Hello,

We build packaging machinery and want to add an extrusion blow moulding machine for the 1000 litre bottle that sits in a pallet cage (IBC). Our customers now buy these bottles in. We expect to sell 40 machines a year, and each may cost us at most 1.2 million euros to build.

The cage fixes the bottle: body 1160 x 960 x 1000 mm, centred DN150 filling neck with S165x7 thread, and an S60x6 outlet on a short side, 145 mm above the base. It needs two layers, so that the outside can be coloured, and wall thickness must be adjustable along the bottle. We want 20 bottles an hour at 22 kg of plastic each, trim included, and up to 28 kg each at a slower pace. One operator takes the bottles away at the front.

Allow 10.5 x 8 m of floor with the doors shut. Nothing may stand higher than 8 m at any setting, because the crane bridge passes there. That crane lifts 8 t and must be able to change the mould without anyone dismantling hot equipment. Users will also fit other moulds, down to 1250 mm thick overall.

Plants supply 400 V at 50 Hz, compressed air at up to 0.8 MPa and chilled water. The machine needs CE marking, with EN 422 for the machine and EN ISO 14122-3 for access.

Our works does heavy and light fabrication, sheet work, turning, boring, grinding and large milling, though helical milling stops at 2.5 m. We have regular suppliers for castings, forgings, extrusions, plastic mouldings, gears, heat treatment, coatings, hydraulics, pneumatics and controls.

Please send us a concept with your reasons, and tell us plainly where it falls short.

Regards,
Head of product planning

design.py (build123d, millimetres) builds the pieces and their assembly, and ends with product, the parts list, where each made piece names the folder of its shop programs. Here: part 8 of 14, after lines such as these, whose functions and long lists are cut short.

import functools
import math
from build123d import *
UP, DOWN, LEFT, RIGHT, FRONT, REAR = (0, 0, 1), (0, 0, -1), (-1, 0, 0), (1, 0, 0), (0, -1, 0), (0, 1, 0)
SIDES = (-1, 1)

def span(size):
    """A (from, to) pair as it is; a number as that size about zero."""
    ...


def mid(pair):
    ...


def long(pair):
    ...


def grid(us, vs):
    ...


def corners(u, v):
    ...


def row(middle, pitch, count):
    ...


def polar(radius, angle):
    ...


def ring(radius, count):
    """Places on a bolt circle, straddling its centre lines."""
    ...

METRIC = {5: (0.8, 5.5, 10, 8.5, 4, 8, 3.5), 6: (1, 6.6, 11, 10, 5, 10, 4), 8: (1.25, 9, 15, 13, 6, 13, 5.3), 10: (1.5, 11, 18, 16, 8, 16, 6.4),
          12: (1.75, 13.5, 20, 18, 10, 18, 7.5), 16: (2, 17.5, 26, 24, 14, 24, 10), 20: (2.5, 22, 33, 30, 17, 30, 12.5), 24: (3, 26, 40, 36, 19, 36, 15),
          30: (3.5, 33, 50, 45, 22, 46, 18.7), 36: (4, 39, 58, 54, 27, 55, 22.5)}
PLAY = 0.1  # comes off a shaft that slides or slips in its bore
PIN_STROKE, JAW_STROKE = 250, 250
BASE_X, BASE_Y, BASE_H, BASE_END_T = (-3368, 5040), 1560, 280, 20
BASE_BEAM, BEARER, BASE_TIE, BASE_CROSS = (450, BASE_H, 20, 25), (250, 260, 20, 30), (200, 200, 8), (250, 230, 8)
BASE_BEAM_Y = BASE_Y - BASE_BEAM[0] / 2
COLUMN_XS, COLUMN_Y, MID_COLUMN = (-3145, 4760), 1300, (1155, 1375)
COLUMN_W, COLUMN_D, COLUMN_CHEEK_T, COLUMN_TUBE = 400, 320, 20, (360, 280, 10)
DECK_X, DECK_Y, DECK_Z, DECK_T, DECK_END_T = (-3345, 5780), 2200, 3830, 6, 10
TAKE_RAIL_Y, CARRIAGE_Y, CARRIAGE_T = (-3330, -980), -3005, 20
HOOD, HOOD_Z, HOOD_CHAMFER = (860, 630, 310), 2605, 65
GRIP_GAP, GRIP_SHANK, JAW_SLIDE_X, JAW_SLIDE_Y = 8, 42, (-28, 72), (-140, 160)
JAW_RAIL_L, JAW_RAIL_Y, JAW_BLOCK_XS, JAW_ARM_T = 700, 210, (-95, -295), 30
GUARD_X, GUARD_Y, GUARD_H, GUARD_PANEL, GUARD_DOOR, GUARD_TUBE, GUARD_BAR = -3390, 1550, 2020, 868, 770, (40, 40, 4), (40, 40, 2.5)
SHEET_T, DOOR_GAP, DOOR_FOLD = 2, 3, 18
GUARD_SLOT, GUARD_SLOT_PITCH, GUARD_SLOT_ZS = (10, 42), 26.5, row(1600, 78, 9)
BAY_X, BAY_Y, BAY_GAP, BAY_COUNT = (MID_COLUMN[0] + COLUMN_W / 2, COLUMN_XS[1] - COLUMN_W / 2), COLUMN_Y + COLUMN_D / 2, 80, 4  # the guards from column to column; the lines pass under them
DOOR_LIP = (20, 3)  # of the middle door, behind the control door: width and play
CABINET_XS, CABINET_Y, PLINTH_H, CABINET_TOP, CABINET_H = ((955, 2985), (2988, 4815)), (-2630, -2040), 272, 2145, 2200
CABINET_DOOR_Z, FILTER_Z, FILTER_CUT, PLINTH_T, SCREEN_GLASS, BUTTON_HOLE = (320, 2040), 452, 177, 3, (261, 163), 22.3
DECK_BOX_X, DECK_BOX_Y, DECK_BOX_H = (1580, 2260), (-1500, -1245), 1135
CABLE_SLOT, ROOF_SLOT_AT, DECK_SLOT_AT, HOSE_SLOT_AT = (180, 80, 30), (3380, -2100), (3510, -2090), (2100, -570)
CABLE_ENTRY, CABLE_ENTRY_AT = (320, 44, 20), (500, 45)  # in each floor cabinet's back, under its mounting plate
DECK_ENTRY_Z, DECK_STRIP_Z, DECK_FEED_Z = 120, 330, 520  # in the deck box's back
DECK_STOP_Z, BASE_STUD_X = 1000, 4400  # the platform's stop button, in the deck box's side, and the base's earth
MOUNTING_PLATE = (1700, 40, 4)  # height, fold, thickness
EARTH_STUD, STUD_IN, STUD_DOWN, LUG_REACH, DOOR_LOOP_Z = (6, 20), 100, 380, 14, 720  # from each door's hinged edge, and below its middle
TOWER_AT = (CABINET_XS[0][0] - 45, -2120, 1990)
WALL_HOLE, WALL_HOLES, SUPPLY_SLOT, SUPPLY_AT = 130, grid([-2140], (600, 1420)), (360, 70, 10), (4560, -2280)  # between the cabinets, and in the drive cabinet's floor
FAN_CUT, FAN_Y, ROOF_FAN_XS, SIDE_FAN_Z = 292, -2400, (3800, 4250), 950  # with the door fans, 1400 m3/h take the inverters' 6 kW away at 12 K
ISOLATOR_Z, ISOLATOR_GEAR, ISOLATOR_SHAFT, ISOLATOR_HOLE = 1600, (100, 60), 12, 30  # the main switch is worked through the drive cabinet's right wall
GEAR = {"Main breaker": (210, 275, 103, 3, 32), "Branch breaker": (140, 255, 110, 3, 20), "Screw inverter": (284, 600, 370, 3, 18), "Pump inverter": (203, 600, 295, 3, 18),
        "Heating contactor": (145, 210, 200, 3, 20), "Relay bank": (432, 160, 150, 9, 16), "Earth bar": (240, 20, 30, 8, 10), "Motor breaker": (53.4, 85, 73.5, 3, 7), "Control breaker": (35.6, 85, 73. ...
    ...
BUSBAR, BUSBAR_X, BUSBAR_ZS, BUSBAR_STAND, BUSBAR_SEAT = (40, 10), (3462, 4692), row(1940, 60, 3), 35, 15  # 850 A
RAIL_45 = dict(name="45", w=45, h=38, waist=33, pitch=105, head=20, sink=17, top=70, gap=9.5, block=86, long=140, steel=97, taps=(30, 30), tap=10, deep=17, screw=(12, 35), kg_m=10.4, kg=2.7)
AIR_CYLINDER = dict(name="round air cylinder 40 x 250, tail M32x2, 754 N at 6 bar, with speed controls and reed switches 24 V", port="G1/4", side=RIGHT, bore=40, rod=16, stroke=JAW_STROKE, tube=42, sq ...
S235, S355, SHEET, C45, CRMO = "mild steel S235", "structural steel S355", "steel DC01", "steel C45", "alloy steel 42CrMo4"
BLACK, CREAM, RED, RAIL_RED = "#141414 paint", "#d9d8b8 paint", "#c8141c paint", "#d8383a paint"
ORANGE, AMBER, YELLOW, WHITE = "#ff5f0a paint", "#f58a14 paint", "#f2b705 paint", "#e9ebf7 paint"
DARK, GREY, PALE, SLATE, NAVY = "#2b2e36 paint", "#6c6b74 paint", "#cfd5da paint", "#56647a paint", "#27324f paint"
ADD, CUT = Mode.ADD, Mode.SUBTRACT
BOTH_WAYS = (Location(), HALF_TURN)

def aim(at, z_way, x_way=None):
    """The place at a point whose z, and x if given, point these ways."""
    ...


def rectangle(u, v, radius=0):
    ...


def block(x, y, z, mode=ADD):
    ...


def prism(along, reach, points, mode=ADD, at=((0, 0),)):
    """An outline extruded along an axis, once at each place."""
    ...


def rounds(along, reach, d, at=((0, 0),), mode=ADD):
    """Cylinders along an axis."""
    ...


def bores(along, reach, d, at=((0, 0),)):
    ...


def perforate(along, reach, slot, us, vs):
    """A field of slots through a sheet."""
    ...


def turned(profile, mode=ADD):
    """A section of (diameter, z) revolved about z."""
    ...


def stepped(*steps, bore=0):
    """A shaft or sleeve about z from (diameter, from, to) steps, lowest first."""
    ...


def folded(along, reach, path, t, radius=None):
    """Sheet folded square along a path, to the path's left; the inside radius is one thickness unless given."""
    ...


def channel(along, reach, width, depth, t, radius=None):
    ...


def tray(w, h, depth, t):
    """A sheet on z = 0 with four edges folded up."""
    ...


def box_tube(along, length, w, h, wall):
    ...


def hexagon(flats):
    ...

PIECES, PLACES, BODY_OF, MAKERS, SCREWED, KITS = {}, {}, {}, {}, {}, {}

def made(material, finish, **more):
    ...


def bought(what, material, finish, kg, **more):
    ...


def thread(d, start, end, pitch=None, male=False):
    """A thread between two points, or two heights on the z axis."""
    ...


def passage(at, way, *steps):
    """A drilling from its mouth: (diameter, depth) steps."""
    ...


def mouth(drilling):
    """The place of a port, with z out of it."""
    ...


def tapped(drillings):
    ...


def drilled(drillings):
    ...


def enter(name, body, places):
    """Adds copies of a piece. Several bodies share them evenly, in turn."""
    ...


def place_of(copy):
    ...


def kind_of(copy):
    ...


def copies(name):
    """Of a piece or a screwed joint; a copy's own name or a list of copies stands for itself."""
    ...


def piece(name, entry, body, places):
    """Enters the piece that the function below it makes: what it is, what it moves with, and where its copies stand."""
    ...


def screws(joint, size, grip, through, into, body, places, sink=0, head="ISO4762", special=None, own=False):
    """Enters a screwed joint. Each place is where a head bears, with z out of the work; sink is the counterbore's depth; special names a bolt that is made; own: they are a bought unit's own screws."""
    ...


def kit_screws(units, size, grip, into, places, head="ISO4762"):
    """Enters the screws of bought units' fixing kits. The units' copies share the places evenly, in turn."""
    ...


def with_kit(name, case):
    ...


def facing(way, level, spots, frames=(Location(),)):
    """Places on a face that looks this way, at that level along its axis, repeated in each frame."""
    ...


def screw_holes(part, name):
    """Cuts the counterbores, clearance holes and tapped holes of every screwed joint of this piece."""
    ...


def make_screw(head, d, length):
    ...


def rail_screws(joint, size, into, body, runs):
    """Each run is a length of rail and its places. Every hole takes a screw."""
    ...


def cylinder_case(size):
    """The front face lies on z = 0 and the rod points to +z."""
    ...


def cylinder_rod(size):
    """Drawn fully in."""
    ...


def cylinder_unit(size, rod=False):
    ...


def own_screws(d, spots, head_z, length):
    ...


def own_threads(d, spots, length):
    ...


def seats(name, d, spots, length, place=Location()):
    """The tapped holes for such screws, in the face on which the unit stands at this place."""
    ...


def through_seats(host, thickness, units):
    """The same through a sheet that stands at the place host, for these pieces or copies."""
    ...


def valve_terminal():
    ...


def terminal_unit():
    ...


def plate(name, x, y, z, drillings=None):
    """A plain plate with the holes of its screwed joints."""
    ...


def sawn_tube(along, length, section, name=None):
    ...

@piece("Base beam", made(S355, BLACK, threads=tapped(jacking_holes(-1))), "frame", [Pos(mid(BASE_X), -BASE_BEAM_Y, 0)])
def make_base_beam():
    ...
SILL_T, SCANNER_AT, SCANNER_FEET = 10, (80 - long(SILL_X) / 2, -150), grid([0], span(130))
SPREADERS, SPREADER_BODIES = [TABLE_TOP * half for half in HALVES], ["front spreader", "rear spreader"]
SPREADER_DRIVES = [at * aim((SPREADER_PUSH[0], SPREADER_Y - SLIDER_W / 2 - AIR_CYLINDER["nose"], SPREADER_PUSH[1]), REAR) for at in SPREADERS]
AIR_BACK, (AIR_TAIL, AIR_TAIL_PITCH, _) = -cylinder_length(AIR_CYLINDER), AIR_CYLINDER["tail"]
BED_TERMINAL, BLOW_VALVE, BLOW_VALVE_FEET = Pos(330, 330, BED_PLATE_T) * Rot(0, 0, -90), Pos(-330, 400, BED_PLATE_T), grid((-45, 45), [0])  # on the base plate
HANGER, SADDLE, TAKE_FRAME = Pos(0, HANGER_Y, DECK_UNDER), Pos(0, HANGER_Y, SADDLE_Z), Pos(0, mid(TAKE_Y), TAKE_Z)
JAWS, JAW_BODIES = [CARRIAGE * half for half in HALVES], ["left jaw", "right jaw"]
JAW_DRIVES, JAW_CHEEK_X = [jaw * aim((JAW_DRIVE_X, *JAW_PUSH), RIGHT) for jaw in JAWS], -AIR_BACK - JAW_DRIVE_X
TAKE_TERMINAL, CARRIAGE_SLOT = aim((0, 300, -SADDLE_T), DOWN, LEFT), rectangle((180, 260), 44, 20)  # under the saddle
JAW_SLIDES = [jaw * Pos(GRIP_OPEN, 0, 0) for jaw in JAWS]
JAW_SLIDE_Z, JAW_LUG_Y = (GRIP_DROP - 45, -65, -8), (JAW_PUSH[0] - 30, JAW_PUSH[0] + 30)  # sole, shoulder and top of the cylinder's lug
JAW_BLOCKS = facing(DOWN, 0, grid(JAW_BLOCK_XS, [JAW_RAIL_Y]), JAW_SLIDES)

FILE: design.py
rail_screws("jaw rails", RAIL_45, "Carriage plate", "carriage", [(JAW_RAIL_L, PLACES["Jaw rail"])])
screws("jaw blocks", (10, 35), 20, ["Jaw arm"], [], JAW_BODIES, facing(UP, RAIL_45["top"] + 20, corners(*RAIL_45["taps"]), JAW_BLOCKS), sink=JAW_ARM_T - 10)
screws("gripper bars", (12, 45), 26, ["Jaw slide"], ["Gripper bar"], JAW_BODIES, facing(DOWN, JAW_SLIDE_Z[0], [(0, mid(JAW_SLIDE_Y))], JAW_SLIDES))
screws("hood", (8, 16), SHEET_T, ["Hood"], ["Carriage plate"], "carriage", facing(RIGHT, HOOD[0] / 2, grid((-150, 150), [CARRIAGE_T / 2]), JAWS), head="ISO7380")


@piece("Air cylinder", cylinder_unit(AIR_CYLINDER), ["blow table", "carriage"], [at * Rot(0, 0, -90) for at in SPREADER_DRIVES] + JAW_DRIVES)
def make_air_cylinder():
    return cylinder_case(AIR_CYLINDER)


@piece("Air cylinder rod", cylinder_unit(AIR_CYLINDER, rod=True), [*SPREADER_BODIES, *JAW_BODIES], SPREADER_DRIVES + [at * Pos(0, 0, JAW_STROKE) for at in JAW_DRIVES])
def make_air_cylinder_rod():
    return cylinder_rod(AIR_CYLINDER)


@piece("Air valve terminal", terminal_unit(), ["bed", "take-out"], [PLACES["Blow base plate"][0] * BED_TERMINAL, SADDLE * TAKE_TERMINAL])
def make_air_valve_terminal():
    return valve_terminal()


# ================================================================ Guard. On every wall x runs to the right as seen from outside, y is up and z points out

def wall(at, out):
    return aim(at, out, (-out[1], out[0], 0))


GUARD_TUBE_W, GUARD_FOLD, GUARD_POST_INSET, HINGE_POST, INTERLOCK_IN = GUARD_TUBE[0], 20, 65, 28, 120
GUARD_MID = SHEET_T + GUARD_TUBE_W / 2
GUARD_RAIL_ZS = (GUARD_TUBE_W / 2, GUARD_H - GUARD_MID)
FRONT_PANELS = [wall((GUARD_X + (k + 0.5) * GUARD_PANEL, -GUARD_Y, BASE_H), FRONT) for k in range(2)]
REAR_PANELS = [wall((GUARD_X + (k + 0.5) * GUARD_PANEL, GUARD_Y, BASE_H), REAR) for k in range(5)]
BAY_WALLS, BAY_PANEL = [wall((mid(BAY_X), side * BAY_Y, BASE_H + BAY_GAP), (0, side, 0)) for side in SIDES], long(BAY_X) / BAY_COUNT
TANK_DOOR, BAY_SPARE = BAY_WALLS[1] * Pos(GUARD_DOOR / 2 - BAY_PANEL, 0, 0), (BAY_PANEL - GUARD_DOOR) / 3  # to the level gauge, the clean-out cover and the valves
BAY_PANELS = [*(BAY_WALLS[0] * Pos(x, 0, 0) for x in row(0, -BAY_PANEL, BAY_COUNT)), *(BAY_WALLS[1] * Pos(x, 0, 0) for x in (-1.5 * BAY_PANEL, *row(BAY_PANEL - 1.5 * BAY_SPARE, BAY_PANEL + BAY_SPARE, 2)))]
END_WALL, END_PANEL_W = wall((GUARD_X, 0, BASE_H), LEFT), GUARD_Y - GUARD_FOLD - GUARD_DOOR
RIGHT_WALL = wall((BASE_X[1] + BASE_END_T, 0, BASE_H), RIGHT)
END_PANELS = [*(END_WALL * Pos(side * (GUARD_DOOR + END_PANEL_W / 2), 0, 0) for side in SIDES), *(RIGHT_WALL * Pos(x, 0, 0) for x in row(0, END_PANEL_W, 4))]
GUARD_POSTS = [*(panel * Pos(x, 0, 0) for panel, x in zip(FRONT_PANELS, span(GUARD_PANEL - 2 * GUARD_POST_INSET))), *(panel * Pos(GUARD_PANEL / 2 - GUARD_POST_INSET, 0, 0) for panel in REAR_PANELS[::2]),
               REAR_PANELS[-1] * Pos(GUARD_POST_INSET - GUARD_PANEL / 2, 0, 0), *(at * Pos(side * (GUARD_DOOR + HINGE_POST), 0, 0) for at in (END_WALL, RIGHT_WALL) for side in SIDES),
               TANK_DOOR * Pos(-GUARD_DOOR / 2 - HINGE_POST, 0, 0)]


def guard_rails(at):
    return [at * Pos(0, z, -GUARD_MID) for z in GUARD_RAIL_ZS]


@piece("Front guard rail", made(S235, BLACK), "frame", guard_rails(FRONT_PANELS[0] * Pos(GUARD_PANEL / 2, 0, 0)))
def make_front_guard_rail():
    with BuildPart() as rail:  # solid, for the panels' screws
        prism("x", len(FRONT_PANELS) * GUARD_PANEL - 4 * SHEET_T, rectangle(*GUARD_BAR))
        screw_holes(rail, "Front guard rail")
    return rail.part


@piece("Rear guard rail", made(S235, BLACK), "frame", guard_rails(REAR_PANELS[2]))
def make_rear_guard_rail():
    return sawn_tube("x", len(REAR_PANELS) * GUARD_PANEL - 4 * SHEET_T, GUARD_TUBE)


INTERLOCK_FEET, INTERLOCK_PLUG = grid((-28, 28), [0]), passage((0, -30, 22), REAR, (8, 8))


@piece("Door interlock", bought("fail-safe inductive door switch 40 x 40, two channels, 24 V", "PPE, zinc", "#f2b705 plastic", 0.22, threads=own_threads(5, INTERLOCK_FEET, 8)), "frame",
       [at * aim((x, GUARD_RAIL_ZS[1] - GUARD_TUBE_W / 2, -GUARD_MID - 3), FRONT) for at, x in ((END_WALL, -INTERLOCK_IN), (END_WALL, INTERLOCK_IN), (TANK_DOOR, GUARD_DOOR / 2 - INTERLOCK_IN))])
def make_door_interlock():
    with BuildPart() as switch:  # it senses the shut door's sheet
        prism("z", (0, 40), rectangle(40, 36, 3))
        block(70, 16, (0, 4))
        rounds("y", (INTERLOCK_PLUG["at"][1], 0), 12, [INTERLOCK_PLUG["at"][::2]])
        own_screws(5, INTERLOCK_FEET, 4, 8)
        drilled({"plug": INTERLOCK_PLUG})
    return switch.part


INTERLOCK_SEATS = through_seats(guard_rails(END_WALL)[1], GUARD_TUBE[2], ["Door interlock-1", "Door interlock-2"])
BAY_RAIL_SEATS = seats("interlock", 5, INTERLOCK_FEET, 8, guard_rails(BAY_WALLS[1])[1].inverse() * place_of("Door interlock-3"))


@piece("End guard rail", made(S235, BLACK, threads=tapped(INTERLOCK_SEATS)), "frame", guard_rails(END_WALL) + guard_rails(RIGHT_WALL))
def make_end_guard_rail():
    with BuildPart() as rail:
        box_tube("x", 2 * (GUARD_Y - SHEET_T - GUARD_TUBE_W), *GUARD_TUBE)
        drilled(INTERLOCK_SEATS)
    return rail.part


@piece("Bay guard rail", made(S235, BLACK, threads=tapped(BAY_RAIL_SEATS)), "frame", [rail for at in BAY_WALLS for rail in guard_rails(at)])
def make_bay_guard_rail():
    with BuildPart() as rail:  # solid, for the panel's screws
        prism("x", long(BAY_X), rectangle(*GUARD_BAR))
        drilled(BAY_RAIL_SEATS)
        screw_holes(rail, "Bay guard rail")
    return rail.part


@piece("Guard post", made(S235, BLACK), "frame", [at * Pos(0, GUARD_TUBE_W, -GUARD_MID) for at in GUARD_POSTS])
def make_guard_post():
    return sawn_tube("y", (0, long(GUARD_RAIL_ZS) - GUARD_TUBE_W), GUARD_TUBE)

def guard_sheet(width, name=None, handle=0, slotted=True):
    """Its sides fold in between the rails; a fixed panel's top folds over the upper rail."""
    w, flat = width - DOOR_GAP, width - DOOR_GAP - 4 * SHEET_T - 1
    with BuildPart() as panel:
        folded("y", (GUARD_TUBE_W + 5, GUARD_H - GUARD_TUBE_W - 7), [(w / 2, -GUARD_FOLD), (w / 2, 0), (-w / 2, 0), (-w / 2, -GUARD_FOLD)], SHEET_T)
        if handle:
            block(flat, (5, GUARD_H), (-SHEET_T, 0))
            prism("z", (-SHEET_T, 0), rectangle(*HANDLE_CUT), CUT, [(handle * (width / 2 - GUARD_HANDLE[0]), GUARD_HANDLE[1])])
        else:
            folded("x", flat, [(GUARD_H, -GUARD_FOLD), (GUARD_H, 0), (0, 0)], SHEET_T)
        if name:
            screw_holes(panel, name)
        if slotted:
            perforate("z", (-SHEET_T, 0), rectangle(*GUARD_SLOT), row(0, GUARD_SLOT_PITCH, int((width - 120) // GUARD_SLOT_PITCH)), GUARD_SLOT_ZS)
    return panel.part


@piece("Guard panel", made(SHEET, ORANGE), "frame", FRONT_PANELS + REAR_PANELS)
def make_guard_panel():
    """The front ones are screwed on; those at the rear are plug-welded through the same holes."""
    return guard_sheet(GUARD_PANEL, "Guard panel")


@piece("Guard end panel", made(SHEET, ORANGE), "frame", END_PANELS)
def make_guard_end_panel():
    sheet = guard_sheet(END_PANEL_W)
    with BuildPart() as panel:
        add(sheet)
        bores("z", (-SHEET_T, 0), METRIC[8][1], grid(span(END_PANEL_W - 90), GUARD_RAIL_ZS))  # plug-welded through its corner holes
    return panel.part


GUARD_DOORS = [END_WALL * Pos(side * GUARD_DOOR / 2, 0, 0) for side in SIDES]
GUARD_HANDLE, HANDLE_CUT = (45, 920), (24, 110)


@piece("Rear guard door", made(SHEET, ORANGE), ["rear guard door", "tank door"], [GUARD_DOORS[0], TANK_DOOR])
def make_rear_guard_door():
    return guard_sheet(GUARD_DOOR, handle=1)


@piece("Front guard door", made(SHEET, ORANGE), "front guard door", GUARD_DOORS[1:])
def make_front_guard_door():
    return guard_sheet(GUARD_DOOR, handle=-1)


@piece("Bay guard panel", made(SHEET, BLACK), "frame", BAY_PANELS)
def make_bay_guard_panel():
    """The one before the pump is screwed on; the others are plug-welded through the same holes."""
    return guard_sheet(BAY_PANEL, "Bay guard panel", slotted=False)


screws("guard panels", (8, 16), SHEET_T, ["Guard panel"], ["Front guard rail"], "frame", facing(UP, 0, grid(span(GUARD_PANEL - 90), GUARD_RAIL_ZS), FRONT_PANELS), head="ISO7380")
screws("pump panel", (8, 16), SHEET_T, ["Bay guard panel"], ["Bay guard rail"], "frame", facing(UP, 0, grid(span(BAY_PANEL - 90), GUARD_RAIL_ZS), BAY_PANELS[:1]), head="ISO7380")

# The light curtain spans the front opening, from the guard's last post to the mid column. A broken beam shuts off the oil to clamp, shift, pin and shot.
# The bottle passes it on the take-out's air axes with the clamp open; the operator takes the bottle away and starts the next cycle by a button.
CURTAIN_Z, CURTAIN_Y, CURTAIN_L, CURTAIN_HOLES = 1340, -1485, 630, grid([0], (-333, 333))
CURTAIN_PLUG = passage((0, -CURTAIN_L / 2, 22), REAR, (12, 8))
CURTAINS = [wall((GUARD_POSTS[1].position.X, CURTAIN_Y, CURTAIN_Z), RIGHT), wall((MID_COLUMN[0] - COLUMN_W / 2 - 10, CURTAIN_Y, CURTAIN_Z), LEFT)]


@piece("Curtain strip", made(S235, BLACK), "frame", CURTAINS)
def make_curtain_strip():
    return plate("Curtain strip", 46, 730, (-10, 0))


@piece("Light curtain", bought("light curtain bar with its two M6 fixing screws, 30 mm resolution, 600 high, type 4, 24 V", "aluminium", YELLOW, 0.71), "frame", CURTAINS)
def make_light_curtain():
    with BuildPart() as bar:
        prism("y", CURTAIN_L, rectangle(31, (3, 37), 3))
        block(26, 690, (0, 4))
        block(18, 600, (36, 37), CUT)
        bores("z", (0, 4), METRIC[6][1], CURTAIN_HOLES)
        drilled({"plug": CURTAIN_PLUG})
    return with_kit("Light curtain", bar.part)


kit_screws(["Light curtain"], (6, 12), 4, "Curtain strip", facing(UP, 4, CURTAIN_HOLES, CURTAINS))

# A scanner sees whoever would duck under the curtain, reach over it or stay behind it. Its level field lies 50 above the sill, from the clamp's bed to 1700 before the yoke's tip:
# ISO 13855, 1600 mm/s x 0.35 s + 1065, and the scanner's own 65. While anyone stands in it, the clamp has no oil and can't be reset.
SCANNER, SCAN_WINDOW = (106, 80), (40, 60)
SCANNER_PLUG = passage((-30, SCANNER[0] / 2, 20), FRONT, (8, 8))

@piece("Safety scanner", bought("safety laser scanner, type 3, 275 degrees, field 4 m, 24 V 4 W", "aluminium", YELLOW, 0.7, threads=own_threads(6, SCANNER_FEET, SILL_T - 1)), "frame",
       [PLACES["Sill plate"][0] * Pos(*SCANNER_AT, SILL_T)])
def make_safety_scanner():
    (w, h), (low, high) = SCANNER, SCAN_WINDOW
    with BuildPart() as scanner:
        prism("z", (0, 3), rectangle(30, w + 44, 4))
        prism("z", (0, low), rectangle(w, w, 12))
        turned([(0, low), (w - 30, low), (w - 20, high), (w - 16, high), (w - 16, h, 6), (0, h)])
        own_screws(6, SCANNER_FEET, 3, SILL_T - 1)
        drilled({"plug": SCANNER_PLUG})
    return scanner.part


# ================================================================ Switch cabinets

CABINETS, CABINET_D = [Pos(mid(xs), mid(CABINET_Y), 0) for xs in CABINET_XS], long(CABINET_Y)
CABINET_WALL, DECK_BOX_WALL = wall((0, CABINET_Y[0], 0), FRONT), wall((0, DECK_BOX_Y[0], 0), FRONT)
DECK_BOX = Pos(mid(DECK_BOX_X), mid(DECK_BOX_Y), DECK_Z + SHEET_T)
DECK_DOOR_Z = (DECK_Z + 60, DECK_Z + DECK_BOX_H - 40)
# Each door's opening along x, and the side of its hinges
DOORS = {"control door": ((995, 1745), -1), "middle door": ((1745, 2310), 1), "heating door": ((2330, 2958), 1),
         "left drive door": ((3040, 3915), -1), "right drive door": ((3915, 4790), 1), "deck box door": ((DECK_BOX_X[0] + 25, DECK_BOX_X[1] - 25), -1)}
# What the doors carry: (door, x, z)
FILTERS = [("control door", 1370, FILTER_Z), ("middle door", 2015, FILTER_Z), ("heating door", 2630, FILTER_Z),
           *((door, x, FILTER_Z) for door in ("left drive door", "right drive door") for x in row(mid(DOORS[door][0]), 335, 2))]
HANDLES = [("control door", 1690, 1170), ("heating door", 2375, 1170), ("left drive door", 3840, 1170), ("right drive door", 3990, 1170), ("deck box door", 2035, 4440)]
METERS = [("heating door", x, z) for j, z in enumerate(row(1700, 90, 4)) for k, x in enumerate(row(2640, 77, 7)) if j or k in (0, 1, 6)]
SCREENS, KEYPADS = [("control door", x, 1510) for x in (1212, 1552)], [("control door", x, 1300) for x in (1441, 1578)]
LAMPS, BUTTONS, STOPS = [("control door", x, 1858) for x in row(1382, 207, 3)], [("control door", x, 1310) for x in row(1172, 84, 3)], [("control door", 1346, 1310)]
CUT_OUTS = [(FILTERS, (FILTER_CUT, FILTER_CUT)), (HANDLES, HANDLE_CUT), (METERS, (45, 45)), (SCREENS, (310, 221)), (KEYPADS, (70, 110)), (LAMPS + BUTTONS + STOPS, BUTTON_HOLE)]


def door_wall(door):
    return (DECK_BOX_WALL, DECK_DOOR_Z) if door == "deck box door" else (CABINET_WALL, CABINET_DOOR_Z)


def on_doors(devices):
    """The bodies and places of devices that sit in doors."""
    return [door for door, *_ in devices], [door_wall(door)[0] * Pos(x, z, 0) for door, x, z in devices]


def hung(door):
    return on_doors([(door, mid(DOORS[door][0]), mid(door_wall(door)[1]))])


EARTH_STUDS = [(door, xs[side > 0] - side * STUD_IN, mid(door_wall(door)[1]) - STUD_DOWN) for door, (xs, side) in DOORS.items()]
EARTH_LUG = passage((0, LUG_REACH, EARTH_STUD[1]), DOWN, (4, 8))


@piece("Earth stud", bought("earthing set: flanged weld stud M6 x 20, angled ring lug, serrated washer and two nuts", S235, "zinc steel", 0.02), list(DOORS), [at * Pos(0, 0, -SHEET_T) * Rot(0, 180, 0) for at in on_doors(EARTH_STUDS)[1]])
def make_earth_stud():
    (d, length), flats = EARTH_STUD, METRIC[EARTH_STUD[0]][5]
    with BuildPart() as earthing:
        rounds("z", (0, 2), 3 * d)
        rounds("z", (2, length), d)
        for nut in ((2, 7), (9, 14)):
            prism("z", nut, hexagon(flats))
        rounds("z", (7, 9), 2 * d)
        block(d, (0, LUG_REACH), (7, 8))
        rounds("z", (7, length), d + 1, [(0, LUG_REACH)])
        drilled({"lug": EARTH_LUG})
    return earthing.part


BASE_STUD = enter("Earth stud", "frame", [wall((BASE_STUD_X, -BASE_BEAM_Y - BASE_BEAM[2] / 2, BASE_H / 2), FRONT)])[0]


def cabinet_door(door):
    xs, zs = DOORS[door][0], door_wall(door)[1]
    with BuildPart() as leaf:
        tray(long(xs) - 2 * DOOR_GAP, long(zs) - 2 * DOOR_GAP, DOOR_FOLD, SHEET_T)
        if door == "middle door":  # the locked control door keeps it shut by this lip
            edge, back = DOOR_GAP - long(xs) / 2, DOOR_FOLD + DOOR_LIP[1]
            folded("y", long(zs) - 100, [(edge - DOOR_LIP[0], back), (edge, back), (edge, DOOR_FOLD / 2)], SHEET_T)
        mirror(about=Plane.XY, mode=Mode.REPLACE)
        for devices, size in CUT_OUTS:
            spots = [(x - mid(xs), z - mid(zs)) for on, x, z in devices if on == door]
            if spots and isinstance(size, tuple):
                prism("z", (-SHEET_T, 0), rectangle(*size), CUT, spots)
            elif spots:
                bores("z", (-SHEET_T, 0), size, spots)
    return leaf.part


def cabinet_shell(width, depth, height, entries, drillings):
    with BuildPart() as shell:
        folded("z", (0, height), [(width / 2, SHEET_T - depth / 2), (width / 2, depth / 2), (-width / 2, depth / 2), (-width / 2, SHEET_T - depth / 2)], SHEET_T)
        prism("y", (0, depth / 2), rectangle(*CABLE_ENTRY), CUT, entries)
        drilled(drillings)
    return shell.part


def side_holes(width, side, d, spots):
    """In a floor cabinet's side wall, at these (y, z) of the machine."""
    return {(side, y, z): passage((side * width / 2, y - mid(CABINET_Y), z - PLINTH_H), (-side, 0, 0), (d, SHEET_T)) for y, z in spots}


def cabinet_front(xs, zs, door_zs, openings):
    with BuildPart() as front:
        block(long(xs), long(zs), (-SHEET_T, 0))
        for first, last in openings:
            left, right, sill = DOORS[first][0][0] - mid(xs), DOORS[last][0][1] - mid(xs), door_zs[0] - mid(zs)
            block((left, right), (sill - 2 * SHEET_T, sill + long(door_zs)), (-SHEET_T, 0), CUT)
            folded("x", (left + 2, right - 2), [(sill + 25, -DOOR_FOLD), (sill, -DOOR_FOLD), (sill, 0), (sill - 10, 0)], SHEET_T)  # the doors shut against this lip
    return front.part


def plinth(width, entry=None):
    with BuildPart() as part:
        tray(width - 1, CABINET_D + 12, PLINTH_H, PLINTH_T)
        if entry:
            prism("z", (0, PLINTH_T), rectangle(*SUPPLY_SLOT), CUT, [entry])
            drilled(SUPPLY_SEATS)
    return part.part


def cabinet_roof(width, slot=None, fans=()):
    deep = CABINET_H - CABINET_TOP
    with BuildPart() as roof:
        tray(width, CABINET_D, deep, SHEET_T)
        prism("y", CABINET_D, rectangle(8, 24), CUT, grid(row(0, 30, int(width // 30) - 2), [deep / 2]))
        prism("x", width, rectangle(8, 24), CUT, grid(row(0, 30, 17), [deep / 2]))
        if slot:
            prism("z", (0, SHEET_T), rectangle(*CABLE_SLOT), CUT, [slot])
            prism("z", (0, SHEET_T), rectangle(FAN_CUT, FAN_CUT), CUT, fans)
    return roof.part


STRIP, STRIP_FEET = aim((CABLE_ENTRY_AT[0], 730, 0), DOWN), grid((-165, 165), [0])
STRIP_TERMINALS = [passage((x, -30, 25), REAR, (8, 10)) for x in row(0, 20, 15)]
STRIP_TOPS = {f"top {k}": passage((one["at"][0], 30, 25), FRONT, *one["steps"]) for k, one in enumerate(STRIP_TERMINALS)}


def mounting_plate(width, drillings):
    height, fold, thickness = MOUNTING_PLATE
    with BuildPart() as part:
        channel("y", height, width - 160, fold, thickness)
        drilled(drillings)
    return part.part


PLINTHS, ROOFS = ([at * aim((0, 0, z), DOWN) for at in CABINETS] for z in (PLINTH_H, CABINET_H))
SHELLS, CABINET_ZS = [at * Pos(0, 0, PLINTH_H) for at in CABINETS], (PLINTH_H, CABINET_TOP)
FRONTS = [CABINET_WALL * Pos(mid(xs), mid(CABINET_ZS), 0) for xs in CABINET_XS]
MOUNTING_PLATES = [at * aim((0, CABINET_D / 2 - SHEET_T - MOUNTING_PLATE[1], mid(CABINET_ZS)), REAR) for at in CABINETS]
CONTROL_W, DRIVE_W = (long(xs) for xs in CABINET_XS)


@piece("Control plinth", made(SHEET, BLACK), "frame", PLINTHS[:1])
def make_control_plinth():
    return plinth(CONTROL_W)


SUPPLY_XS, SUPPLY_FEET = row(0, 70, 5), corners(SUPPLY_SLOT[0] / 2 + 12, SUPPLY_SLOT[1] / 2 + 12)


@piece("Supply gland plate", bought("gland plate with five clamping glands M50", "aluminium", "aluminium", 1.6, threads=own_threads(5, SUPPLY_FEET, 8)), "frame", [Pos(*SUPPLY_AT, PLINTH_H)])
def make_supply_gland_plate():
    glands = grid(SUPPLY_XS, [0])
    with BuildPart() as entry:
        prism("z", (0, 4), rectangle(SUPPLY_SLOT[0] + 44, SUPPLY_SLOT[1] + 44, 8))
        prism("z", (4, 14), hexagon(55), at=glands)
        rounds("z", (14, 45), 52, glands)
        bores("z", (0, 45), GEAR["Main breaker"][4], glands)
        own_screws(5, SUPPLY_FEET, 4, 8)
    return entry.part


SUPPLY_SEATS = through_seats(PLINTHS[1], PLINTH_T, ["Supply gland plate"])


@piece("Drive plinth", made(SHEET, BLACK, threads=tapped(SUPPLY_SEATS)), "frame", PLINTHS[1:])
def make_drive_plinth():
    return plinth(DRIVE_W, (SUPPLY_AT[0] - mid(CABINET_XS[1]), mid(CABINET_Y) - SUPPLY_AT[1]))


@piece("Control shell", made(SHEET, WHITE), "frame", SHELLS[:1])
def make_control_shell():
    return cabinet_shell(CONTROL_W, CABINET_D, long(CABINET_ZS), [CABLE_ENTRY_AT], side_holes(CONTROL_W, 1, WALL_HOLE, WALL_HOLES))


ISOLATOR_OUT, ISOLATOR_FEET = GEAR["Main breaker"][2] + ISOLATOR_GEAR[1] / 2, corners(40, 40)
ISOLATOR_AT = (MOUNTING_PLATES[1].position.Y - ISOLATOR_OUT, ISOLATOR_Z)


@piece("Main switch handle", bought("side-wall rotary handle for the main switch, with shaft 12 x 12, for three padlocks, IP65", "PA6-GF30 V0, steel", "#c01820 plastic", 0.9, threads=own_threads(5, ISOLATOR_FEET, 8)), "frame",
       [wall((CABINET_XS[1][1], *ISOLATOR_AT), RIGHT)])
def make_main_switch_handle():
    with BuildPart() as handle:
        prism("z", (0, 8), rectangle(105, 105, 8))
        rounds("z", (8, 40), 70)
        prism("z", (30, 60), rectangle(28, (-35, 125), 10))
        bores("x", 28, 9, grid(row(60, 25, 3), [45]))
        block(ISOLATOR_SHAFT, ISOLATOR_SHAFT, (SUPPLY_AT[0] - CABINET_XS[1][1], 0))
        own_screws(5, ISOLATOR_FEET, 8, 8)
    return handle.part


ISOLATOR_SEATS = through_seats(SHELLS[1], SHEET_T, ["Main switch handle"])


@piece("Drive shell", made(SHEET, WHITE, threads=tapped(ISOLATOR_SEATS)), "frame", SHELLS[1:])
def make_drive_shell():
    holes = {**side_holes(DRIVE_W, -1, WALL_HOLE, WALL_HOLES), **side_holes(DRIVE_W, 1, ISOLATOR_HOLE, [ISOLATOR_AT]), **ISOLATOR_SEATS}
    walls = cabinet_shell(DRIVE_W, CABINET_D, long(CABINET_ZS), [CABLE_ENTRY_AT], holes)
    with BuildPart() as shell:
        add(walls)
        prism("x", (0, DRIVE_W), rectangle(FAN_CUT, FAN_CUT), CUT, [(FAN_Y - mid(CABINET_Y), SIDE_FAN_Z - PLINTH_H)])
    return shell.part


@piece("Control front", made(SHEET, WHITE), "frame", FRONTS[:1])
def make_control_front():
    return cabinet_front(CABINET_XS[0], CABINET_ZS, CABINET_DOOR_Z, [("control door", "middle door"), ("heating door", "heating door")])


@piece("Drive front", made(SHEET, WHITE), "frame", FRONTS[1:])
def make_drive_front():
    return cabinet_front(CABINET_XS[1], CABINET_ZS, CABINET_DOOR_Z, [("left drive door", "right drive door")])


@piece("Control roof", made(SHEET, WHITE), "frame", ROOFS[:1])
def make_control_roof():
    return cabinet_roof(CONTROL_W)


@piece("Drive roof", made(SHEET, WHITE), "frame", ROOFS[1:])
def make_drive_roof():
    slot, *fans = [(x - mid(CABINET_XS[1]), mid(CABINET_Y) - y) for x, y in (ROOF_SLOT_AT, *grid(ROOF_FAN_XS, [FAN_Y]))]
    return cabinet_roof(DRIVE_W, slot, fans)


@piece("Field terminals", bought("rail of three-level terminal blocks with earth bar, 800 V", "PA66, copper", "grey plastic", 1.5, threads=own_threads(5, STRIP_FEET, 8)), ["frame", "frame", "platform"],
       [*(at * STRIP for at in MOUNTING_PLATES), DECK_BOX * aim((0, long(DECK_BOX_Y) / 2 - SHEET_T, DECK_STRIP_Z), FRONT)])
def make_field_terminals():
    with BuildPart() as strip:
        block(350, 35, (0, 7.5))
        prism("z", (7.5, 55), rectangle(19.5, 60), at=[(one["at"][0], 0) for one in STRIP_TERMINALS])
        own_screws(5, STRIP_FEET, 7.5, 8)
        drilled({**dict(enumerate(STRIP_TERMINALS)), **STRIP_TOPS})
    return strip.part


@piece("Control door", made(SHEET, WHITE), *hung("control door"))
def make_control_door():
    return cabinet_door("control door")


@piece("Middle door", made(SHEET, WHITE), *hung("middle door"))
def make_middle_door():
    return cabinet_door("middle door")


@piece("Heating door", made(SHEET, WHITE), *hung("heating door"))
def make_heating_door():
    return cabinet_door("heating door")


@piece("Left drive door", made(SHEET, WHITE), *hung("left drive door"))
def make_left_drive_door():
    return cabinet_door("left drive door")


@piece("Right drive door", made(SHEET, WHITE), *hung("right drive door"))
def make_right_drive_door():
    return cabinet_door("right drive door")


@piece("Deck box door", made(SHEET, PALE), *hung("deck box door"))
def make_deck_box_door():
    return cabinet_door("deck box door")


DECK_BOX_ZS = (DECK_BOX.position.Z, DECK_BOX.position.Z + DECK_BOX_H)
DECK_BOX_SEATS = through_seats(DECK_BOX, SHEET_T, ["Field terminals-3"])


@piece("Deck box shell", made(SHEET, PALE, threads=tapped(DECK_BOX_SEATS)), "platform", [DECK_BOX])
def make_deck_box_shell():
    vent = passage((-long(DECK_BOX_X) / 2, -25, DECK_BOX_H - 75), RIGHT, (90, SHEET_T))
    stop = passage((long(DECK_BOX_X) / 2, 0, DECK_STOP_Z), LEFT, (BUTTON_HOLE, SHEET_T))
    return cabinet_shell(long(DECK_BOX_X), long(DECK_BOX_Y), DECK_BOX_H, grid([0], (DECK_ENTRY_Z, DECK_FEED_Z)), {"vent": vent, "stop": stop, **DECK_BOX_SEATS})


@piece("Deck box front", made(SHEET, PALE), "platform", [DECK_BOX_WALL * Pos(mid(DECK_BOX_X), mid(DECK_BOX_ZS), 0)])
def make_deck_box_front():
    return cabinet_front(DECK_BOX_X, DECK_BOX_ZS, DECK_DOOR_Z, [("deck box door", "deck box door")])


@piece("Deck box plate", made(SHEET, PALE), "platform", [DECK_BOX * Pos(0, 0, z) for z in (-SHEET_T, DECK_BOX_H)])
def make_deck_box_plate():
    """Floor and roof."""
    return plate(None, long(DECK_BOX_X), long(DECK_BOX_Y), (0, SHEET_T))


# How far each device reaches behind its door
BEHIND = {"Filter fan": 105, "Cabinet fan": 130, "Zone controller": 84, "Touch panel": 60, "Parison panel": 60, "Drive keypad": 25, "Phase lamp": 50, "Push button": 50, "Emergency stop": 50}


def device_plug(name):
    return {"plug": passage((0, 0, -BEHIND[name]), UP, (6, 6))}


def panel_device(front, proud, cut, deep):
    """A bezel before the door, a body through its cut-out, and two spring catches behind it."""
    prism("z", (0, proud), rectangle(*front, 3))
    block(cut[0] - 0.4, cut[1] - 0.4, (-deep, 0))
    for side in SIDES:
        edge = side * cut[0] / 2
        prism("y", cut[1] / 2, [(edge - side, -SHEET_T), (edge + side * 0.6, -SHEET_T), (edge - side, -SHEET_T - 10)])


@piece("Filter fan", bought("snap-in filter fan with flat louvre, for a 177 opening, 105 m3/h, 230 V 19 W", "ABS V0", "#c3c3bf plastic", 1.3), *on_doors(FILTERS))
def make_filter_fan():
    with BuildPart() as fan:
        panel_device((204, 204), 12, (FILTER_CUT, FILTER_CUT), BEHIND["Filter fan"])
        drilled(device_plug("Filter fan"))
        prism("x", 176, [(-4, 12), (4, 12), (8, 4), (2, 4)], CUT, grid(row(0, 14, 12), [0]))
    return fan.part


@piece("Cabinet fan", bought("snap-in filter fan with flat louvre, for a 292 opening, 900 m3/h either way, 230 V 165 W", "ABS V0", "#c3c3bf plastic", 4.3), "frame",
       [*(Pos(x, FAN_Y, CABINET_H) for x in ROOF_FAN_XS), wall((CABINET_XS[1][1], FAN_Y, SIDE_FAN_Z), RIGHT)])
def make_cabinet_fan():
    with BuildPart() as fan:  # one blows in at the side, two draw out over the inverters
        panel_device((323, 323), 12, (FAN_CUT, FAN_CUT), BEHIND["Cabinet fan"])
        drilled(device_plug("Cabinet fan"))
        prism("x", 290, [(-4, 12), (4, 12), (8, 4), (2, 4)], CUT, grid(row(0, 14, 20), [0]))
    return fan.part


@piece("Zone controller", bought("snap-in zone temperature controller 48 x 48, 230 V, drives a solid-state relay", "ABS", "#aab4c8 plastic", 0.12), *on_doors(METERS))
def make_zone_controller():
    with BuildPart() as meter:
        panel_device((48, 48), 11, (45, 45), BEHIND["Zone controller"])
        drilled(device_plug("Zone controller"))
        block(38, (-4, 19), (10, 11), CUT)
    return meter.part


def screen_unit(what, finish):
    return bought(f"{what} 12 inch with spring clips, for a 310 x 221 opening, 24 V", "PC-ABS V0", finish, 1.53)


@piece("Parison panel", screen_unit("wall thickness controller, 100 points,", "#1b1b1f plastic"), *on_doors(SCREENS[1:]))
@piece("Touch panel", screen_unit("touch panel", "#8d9bb8 plastic"), *on_doors(SCREENS[:1]))
def make_touch_panel():
    with BuildPart() as panel:
        panel_device((330, 245), 6, (310, 221), BEHIND["Touch panel"])
        drilled(device_plug("Touch panel"))
        block(*(size + 3 for size in SCREEN_GLASS), (4, 6), CUT)
    return panel.part


@piece("Screen glass", bought("resistive touch glass, 12 inch", "glass", "#485266 plastic", 0.17), *on_doors(SCREENS))
def make_screen_glass():
    return plate(None, *SCREEN_GLASS, (4, 5.5))


@piece("Drive keypad", bought("inverter door keypad 80 x 120", "ABS", "#2a2a2e plastic", 0.2), *on_doors(KEYPADS))
def make_drive_keypad():
    with BuildPart() as keypad:
        panel_device((80, 120), 10, (70, 110), BEHIND["Drive keypad"])
        drilled(device_plug("Drive keypad"))
        block(60, (20, 48), (9, 10), CUT)
        rounds("z", (10, 18), 28, [(0, -18)])
    return keypad.part


BARREL_22 = thread(22, -1, -14, 1.5, True)


def round_device(name, d, proud, neck=None):
    """For the 22 hole of IEC 60947-5-1."""
    with BuildPart() as device:
        stepped((20, -BEHIND[name], -14), (22, -14, 0), (neck or d, 0, proud / 2), (d - 1, proud / 2, proud))
        fillet(device.edges().sort_by(Axis.Z)[-1], proud / 4)
        drilled(device_plug(name))
    return device.part


@piece("Phase lamp", bought("one-piece LED phase lamp for a 22 hole, 230 V", "PC", "#c01830 plastic", 0.02, threads=[BARREL_22]), *on_doors(LAMPS))
def make_phase_lamp():
    return round_device("Phase lamp", 29, 14)


@piece("Push button", bought("one-piece flush push button for a 22 hole, 1 NO, 24 V", "PC", "#3f7f70 plastic", 0.04, threads=[BARREL_22]), *on_doors(BUTTONS))
def make_push_button():
    return round_device("Push button", 29, 12)


@piece("Emergency stop", bought("one-piece emergency stop button for a 22 hole, twist release, 2 NC, 24 V", "PC", "#c01820 plastic", 0.07, threads=[BARREL_22]), *on_doors(STOPS))
def make_emergency_stop():
    return round_device("Emergency stop", 41, 36, 29)


@piece("Button nut", bought("ring nut M22x1.5", "PA66", "black plastic", 0.003, threads=[thread(22, -SHEET_T, -SHEET_T - 6, 1.5)]), *on_doors(LAMPS + BUTTONS + STOPS))
def make_button_nut():
    with BuildPart() as nut:
        stepped((28, -SHEET_T - 6, -SHEET_T), bore=22)
    return nut.part


DECK_STOP, DECK_STOP_NUT = (enter(name, "platform", [DECK_BOX * wall((long(DECK_BOX_X) / 2, 0, DECK_STOP_Z), RIGHT)])[0] for name in ("Emergency stop", "Button nut"))
GUARD_DOOR_BODIES = ["rear guard door", "front guard door", "tank door"]
GUARD_LEAVES = [*zip(GUARD_DOORS, SIDES), (TANK_DOOR, -1)]  # each with the side of its hinges


@piece("Door handle", bought("snap-in swing handle with cam lock, for a 24 x 110 opening", "zinc", "chrome", 0.3), on_doors(HANDLES)[0] + GUARD_DOOR_BODIES,
       on_doors(HANDLES)[1] + [at * Pos(side * (GUARD_HANDLE[0] - GUARD_DOOR / 2), GUARD_HANDLE[1], 0) for at, side in GUARD_LEAVES])
def make_door_handle():
    with BuildPart() as handle:
        panel_device((32, 130), 8, HANDLE_CUT, 18)
        prism("x", 18, [(55, 8), (55, 22, 6), (-55, 20, 3), (-55, 13), (25, 13), (25, 8)])
    return handle.part


# Hinges: the pin is y, the frame's leaf lies at -x. (door, body that carries it, place)
HINGE_K, HINGE_L, HINGE_LEAF = 14, 60, 20
HINGES = [(door, "platform" if door == "deck box door" else "frame", door_wall(door)[0] * Pos(xs[side > 0] - side * DOOR_GAP / 2, z, HINGE_K / 2) * BOTH_WAYS[side > 0])
          for door, (xs, side) in DOORS.items() for z in row(mid(door_wall(door)[1]), 0.75 * long(door_wall(door)[1]), 2)]
GUARD_HINGES = [(door, "frame", at * Pos(side * GUARD_DOOR / 2, z, HINGE_K / 2) * BOTH_WAYS[side > 0]) for door, (at, side) in zip(GUARD_DOOR_BODIES, GUARD_LEAVES) for z in row(GUARD_H / 2, 1400, 2)]
HINGE = f"weld-on cabinet hinge {HINGE_L} x {2 * HINGE_LEAF}, fast pin"


@piece("Guard hinge pin leaf", bought(HINGE, S235, BLACK, 0.06), [on for _, on, _ in GUARD_HINGES], [at for *_, at in GUARD_HINGES])
@piece("Cabinet hinge pin leaf", bought(HINGE, S235, WHITE, 0.06), [on for _, on, _ in HINGES], [at for *_, at in HINGES])
def make_hinge_pin_leaf():
    with BuildPart() as leaf:
        rounds("y", (-HINGE_L / 2, 0), HINGE_K)
        block((-HINGE_LEAF, -2), (-HINGE_L / 2, 0), (-HINGE_K / 2, 3 - HINGE_K / 2))
        rounds("y", HINGE_L + 2, 8)
        rounds("y", (HINGE_L / 2 + PLAY, HINGE_L / 2 + 3), HINGE_K - 2)
    return leaf.part


@piece("Guard hinge door leaf", bought(HINGE, S235, BLACK, 0.04), [door for door, *_ in GUARD_HINGES], [at for *_, at in GUARD_HINGES])
@piece("Cabinet hinge door leaf", bought(HINGE, S235, WHITE, 0.04), [door for door, *_ in HINGES], [at for *_, at in HINGES])
def make_hinge_door_leaf():
    with BuildPart() as leaf:
        rounds("y", (0, HINGE_L / 2), HINGE_K)
        block((2, HINGE_LEAF), (0, HINGE_L / 2), (-HINGE_K / 2, 3 - HINGE_K / 2))
        bores("y", HINGE_L, 8 + PLAY)
    return leaf.part


TOWER, TOWER_BRACKET_T, TOWER_PLUG = aim(TOWER_AT, DOWN), 6, passage((0, 0, 0), UP, (10, 10))
CARRIER, CARRIER_R, CARRIER_RUN, CARRIER_LEAN = Pos(1270, -2100, CABINET_H + 10), 190, 420, 35
CARRIER_TIP = Vector(0, CARRIER_R + 25) + Vector(polar(CARRIER_R - 25, CARRIER_LEAN)) + Vector(polar(CARRIER_RUN, 90 + CARRIER_LEAN))  # the lower edge of its upper end
CARRIER_ENDS = [Pos(-282, 0, 0), Pos(CARRIER_TIP.X - 35, 0, CARRIER_TIP.Y - 4)]  # its two end brackets
CARRIER_FEET = grid([0], (-25, 25))
CARRIER_SCREWS = facing(UP, 4, CARRIER_FEET, CARRIER_ENDS)


@piece("Tower bracket", made(S235, WHITE), "frame", [TOWER])
def make_tower_bracket():
    with BuildPart() as bracket:
        folded("y", 80, [(45, -50), (45, 0), (-40, 0)], TOWER_BRACKET_T)
        bores("z", (-TOWER_BRACKET_T, 0), 14)
        screw_holes(bracket, "Tower bracket")
    return bracket.part


TOWER_UNIT = "hanging stack light 70, three LED tiers, 24 V"


@piece("Light tower", bought(TOWER_UNIT, "PC", "#e4e4e8 plastic", 0.23), "frame", [TOWER])
def make_light_tower():
    with BuildPart() as foot:
        stepped((70, 0, 4), (25, 4, 210), (70, 210, 302), *(step for z in row(367, 65, 3) for step in ((66, z, z + 4), (70, z + 4, z + 65))))
        bores("z", (0, 4), METRIC[6][1], ring(27, 3))
        drilled({"plug": TOWER_PLUG})
    return with_kit("Light tower", foot.part)


SHOE_HOLES = {at: dict(passage((*at, 0), DOWN, (6, 10)), thread=thread(6, (*at, 0), (*at, -10))) for x, y in CARRIER_FEET for at in ((x, y), (y, x))}


@piece("Carrier shoe", made(S235, BLACK, threads=tapped(SHOE_HOLES)), "frame", [CARRIER * end * Rot(0, 0, turn) for end, turn in zip(CARRIER_ENDS, (0, 90))])
def make_carrier_shoe():
    """One lies on the cabinet's roof; the other holds the carrier's upper end from the mid column"""
    return plate(None, (-33, -CARRIER.position.Y - MID_COLUMN[1] - COLUMN_TUBE[1] / 2), 70, (-10, 0), SHOE_HOLES)


@piece("Cable carrier", bought("drag chain 35 x 75, radius 190, 1100 long", "PA6-GF30", "black plastic", 2.2,
                               threads=[thread(6, *(tuple((at * Pos(0, 0, -z)).position) for z in (4, 12)), male=True) for at in CARRIER_SCREWS]), "frame", [CARRIER])
def make_cable_carrier():
    """It leads the take-out's oil, air and bus lines up from the cabinet's roof."""
    def path(r):
        bend = [(x, CARRIER_R + 25 + z) for x, z in (polar(r, a) for a in range(-90, CARRIER_LEAN + 1, 25))]
        on = polar(CARRIER_RUN, 90 + CARRIER_LEAN)
        return [(-260, bend[0][1]), *bend, (bend[-1][0] + on[0], bend[-1][1] + on[1])]

    middle = path(CARRIER_R)
    pins = [*middle[1:-1], *((a[0] + (b[0] - a[0]) * k / n, a[1] + (b[1] - a[1]) * k / n) for a, b, n in ((*middle[:2], 3), (*middle[-2:], 5)) for k in range(1, n))]
    screw = make_screw("ISO4762", 6, 12)
    with BuildPart() as chain:
        prism("y", 95, path(CARRIER_R + 25) + path(CARRIER_R - 25)[::-1])
        prism("y", 75, path(CARRIER_R + 17.5) + path(CARRIER_R - 17.5)[::-1], CUT)
        with Locations(*CARRIER_ENDS):
            block((-18, 40), 95, (0, 4))
        for side in SIDES:
            bores("y", (side * 44, side * 48), 20, pins)
        add([at * screw for at in CARRIER_SCREWS])
    return chain.part


kit_screws(["Light tower"], (6, 12), 4, "Tower bracket", facing(UP, 4, ring(27, 3), [TOWER]))


# ================================================================ Switchgear. x runs to the right, y is up and z points out of the mounting plate

PLATE_Y, GEAR_GREY, GEAR_DARK = MOUNTING_PLATES[0].position.Y, "#d4d6d8 plastic", "#3a3d42 plastic"
INVERTER_XS = (3720, 4050, 4340)


def on_plate(xs, z):
    return [wall((x, PLATE_Y, z), FRONT) for x in xs]


def gear_ports(name):
    """A row of terminals on top, and one at the foot."""
    w, h, deep, count, bore = GEAR[name]
    return {f"{edge} {k}": passage((x, side * h / 2, 0.4 * deep), (0, -side, 0), (bore, 8)) for edge, side in zip(("foot", "top"), SIDES) for k, x in enumerate(row(0, w / count, count), 1)}


def gear_case(name, back=0):
    """Shoulders with the terminals and their screws, and a raised front."""
    w, h, deep, count, bore = GEAR[name]
    block(w, h, (back, 0.7 * deep))
    block(w, 0.55 * h, (0.7 * deep, deep))
    bores("z", (0.7 * deep - 5, 0.7 * deep), bore, grid(row(0, w / count, count), span(h - 2 * bore)))
    drilled(gear_ports(name))


def gear_feet(name):
    w, h = GEAR[name][:2]
    return grid(span(w + 20), span(h - 30) if h > 60 else [0])


def gear_lugs(name, d):
    w, h = GEAR[name][:2]
    block(w + 40, h, (0, 4))
    own_screws(d, gear_feet(name), 4, 8)


def plate_unit(name, what, finish, kg, d, places, material="PA6-GF30 V0, copper"):
    return piece(name, bought(what, material, finish, kg, threads=own_threads(d, gear_feet(name), 8)), "frame", places)


@plate_unit("Main breaker", "main switch: moulded-case breaker, three poles, 800 A, 400 V, with side operating gear and shrouded terminals", GEAR_DARK, 10.5, 6, on_plate([SUPPLY_AT[0]], ISOLATOR_Z))
def make_main_breaker():
    deep, (square, high) = GEAR["Main breaker"][2], ISOLATOR_GEAR
    with BuildPart() as case:
        gear_case("Main breaker")
        block(square, square, (deep, deep + high))
        prism("x", (0, square), rectangle(ISOLATOR_SHAFT + PLAY, ISOLATOR_SHAFT + PLAY), CUT, [(0, ISOLATOR_OUT)])
        gear_lugs("Main breaker", 6)
    return case.part


@plate_unit("Branch breaker", "moulded-case breaker, three poles, electronic trip settable 100 to 400 A, 400 V", GEAR_DARK, 6, 6, on_plate((*INVERTER_XS, 3535), 1620))
def make_branch_breaker():
    """One for each inverter, and the last for the heaters."""
    w, h, deep = GEAR["Branch breaker"][:3]
    with BuildPart() as case:
        gear_case("Branch breaker")
        block(w / 4, h / 4, (deep - 5, deep), CUT)
        block(w / 6, (0, h / 12), (deep - 5, deep + 22))
        gear_lugs("Branch breaker", 6)
    return case.part


def inverter(name):
    w, h, deep = GEAR[name][:3]
    with BuildPart() as drive:
        prism("y", h, [(-w / 2, 0), (w / 2, 0), (w / 2, deep, 15), (-w / 2, deep, 15)])
        prism("y", h, rectangle(10, (12, 0.3 * deep)), CUT, grid(row(0, 16, int(w // 16) - 1), [0]))  # the heat sink's air ways
        block(75, (60, 190), (deep, deep + 10))
        block(58, (130, 178), (deep + 9, deep + 10), CUT)
        block(w, (-122, -120), (deep - 2, deep), CUT)
        drilled(gear_ports(name))
        gear_lugs(name, 8)
    return drive.part


@plate_unit("Screw inverter", "inverter 110 kW, 400 V, 206 A, with fan and safe torque off", GEAR_GREY, 54, 8, on_plate(INVERTER_XS[:2], 1080), "aluminium, steel, PC-ABS V0")
def make_screw_inverter():
    return inverter("Screw inverter")


@plate_unit("Pump inverter", "inverter 45 kW, 400 V, 88 A, with fan and safe torque off", GEAR_GREY, 28, 8, on_plate(INVERTER_XS[2:], 1080), "aluminium, steel, PC-ABS V0")
def make_pump_inverter():
    return inverter("Pump inverter")


@plate_unit("Heating contactor", "contactor, three poles, 330 A resistive, 400 V, coil 24 V", GEAR_DARK, 6.6, 6, on_plate([2750], 1780))
def make_heating_contactor():
    with BuildPart() as case:
        gear_case("Heating contactor")
        gear_lugs("Heating contactor", 6)
        drilled(CONTACTOR_COIL)
    return case.part


CONTACTOR_COIL = {"coil": passage((-24, -GEAR["Heating contactor"][1] / 2, 30), REAR, (6, 8))}


@plate_unit("Relay bank", "nine fused solid-state relays 40 A, 400 V, on a heat sink, control 24 V", "aluminium", 7.2, 6, on_plate(row(1850, 500, 3), 1800), "aluminium, PA66")
def make_relay_bank():
    w, h, deep, count, _ = GEAR["Relay bank"]
    with BuildPart() as bank:
        block(w, h, (0, 45))
        prism("y", h, rectangle(8, (6, 38)), CUT, grid(row(0, 16, 26), [0]))
        prism("z", (45, 0.6 * deep), rectangle(45, h), at=grid(row(0, w / count, count), [0]))
        prism("z", (0.6 * deep, deep), rectangle(18, 80), at=grid(row(0, w / count, count), [0]))
        drilled(gear_ports("Relay bank"))
        gear_lugs("Relay bank", 6)
    return bank.part


@plate_unit("Earth bar", "earth bar, sixteen ways", "brass", 1.1, 8, on_plate((1900, 4060), 470), "brass")
def make_earth_bar():
    w, h, deep, count, bore = GEAR["Earth bar"]
    with BuildPart() as bar:
        block(w, h, (0, deep - 6))
        rounds("z", (deep - 6, deep), bore, grid(row(0, w / count, count), [0]))
        drilled(gear_ports("Earth bar"))
        gear_lugs("Earth bar", 8)
    return bar.part


BUSBAR_FEET = grid([0], (-100, 100))
# Where each breaker's three poles are bolted to the bars
BUSBAR_TAPS = {(copy, k): (place_of(copy) * mouth(gear_ports(kind_of(copy))[f"top {k}"])).position.X for copy in copies(("Main breaker", "Branch breaker")) for k in (1, 2, 3)}


@piece("Busbar support", bought("busbar end support, three poles at 60, for 40 x 10, 690 V", "PA6-GF30 V0", GEAR_GREY, 0.3, threads=own_threads(6, BUSBAR_FEET, 8)), "frame",
       [at * turn for at, turn in zip(on_plate(BUSBAR_X, BUSBAR_ZS[1]), BOTH_WAYS)])
def make_busbar_support():
    with BuildPart() as support:
        block((-8, BUSBAR_SEAT), 220, (0, 8))
        block((-8, BUSBAR_SEAT), 180, (0, 58))
        prism("x", (0, BUSBAR_SEAT), rectangle(BUSBAR[0], (BUSBAR_STAND, BUSBAR_STAND + BUSBAR[1])), CUT, [(z - BUSBAR_ZS[1], 0) for z in BUSBAR_ZS])
        own_screws(6, BUSBAR_FEET, 8, 8)
    return support.part


@piece("Busbar", made("copper", "tin"), "frame", [at * Pos(0, 0, BUSBAR_STAND) for z in BUSBAR_ZS for at in on_plate([mid(BUSBAR_X)], z)])
def make_busbar():
    with BuildPart() as bar:
        block(long(BUSBAR_X), BUSBAR[0], (0, BUSBAR[1]))
        bores("z", (0, BUSBAR[1]), METRIC[10][1], [(x - mid(BUSBAR_X), 0) for x in BUSBAR_TAPS.values()])
    return bar.part
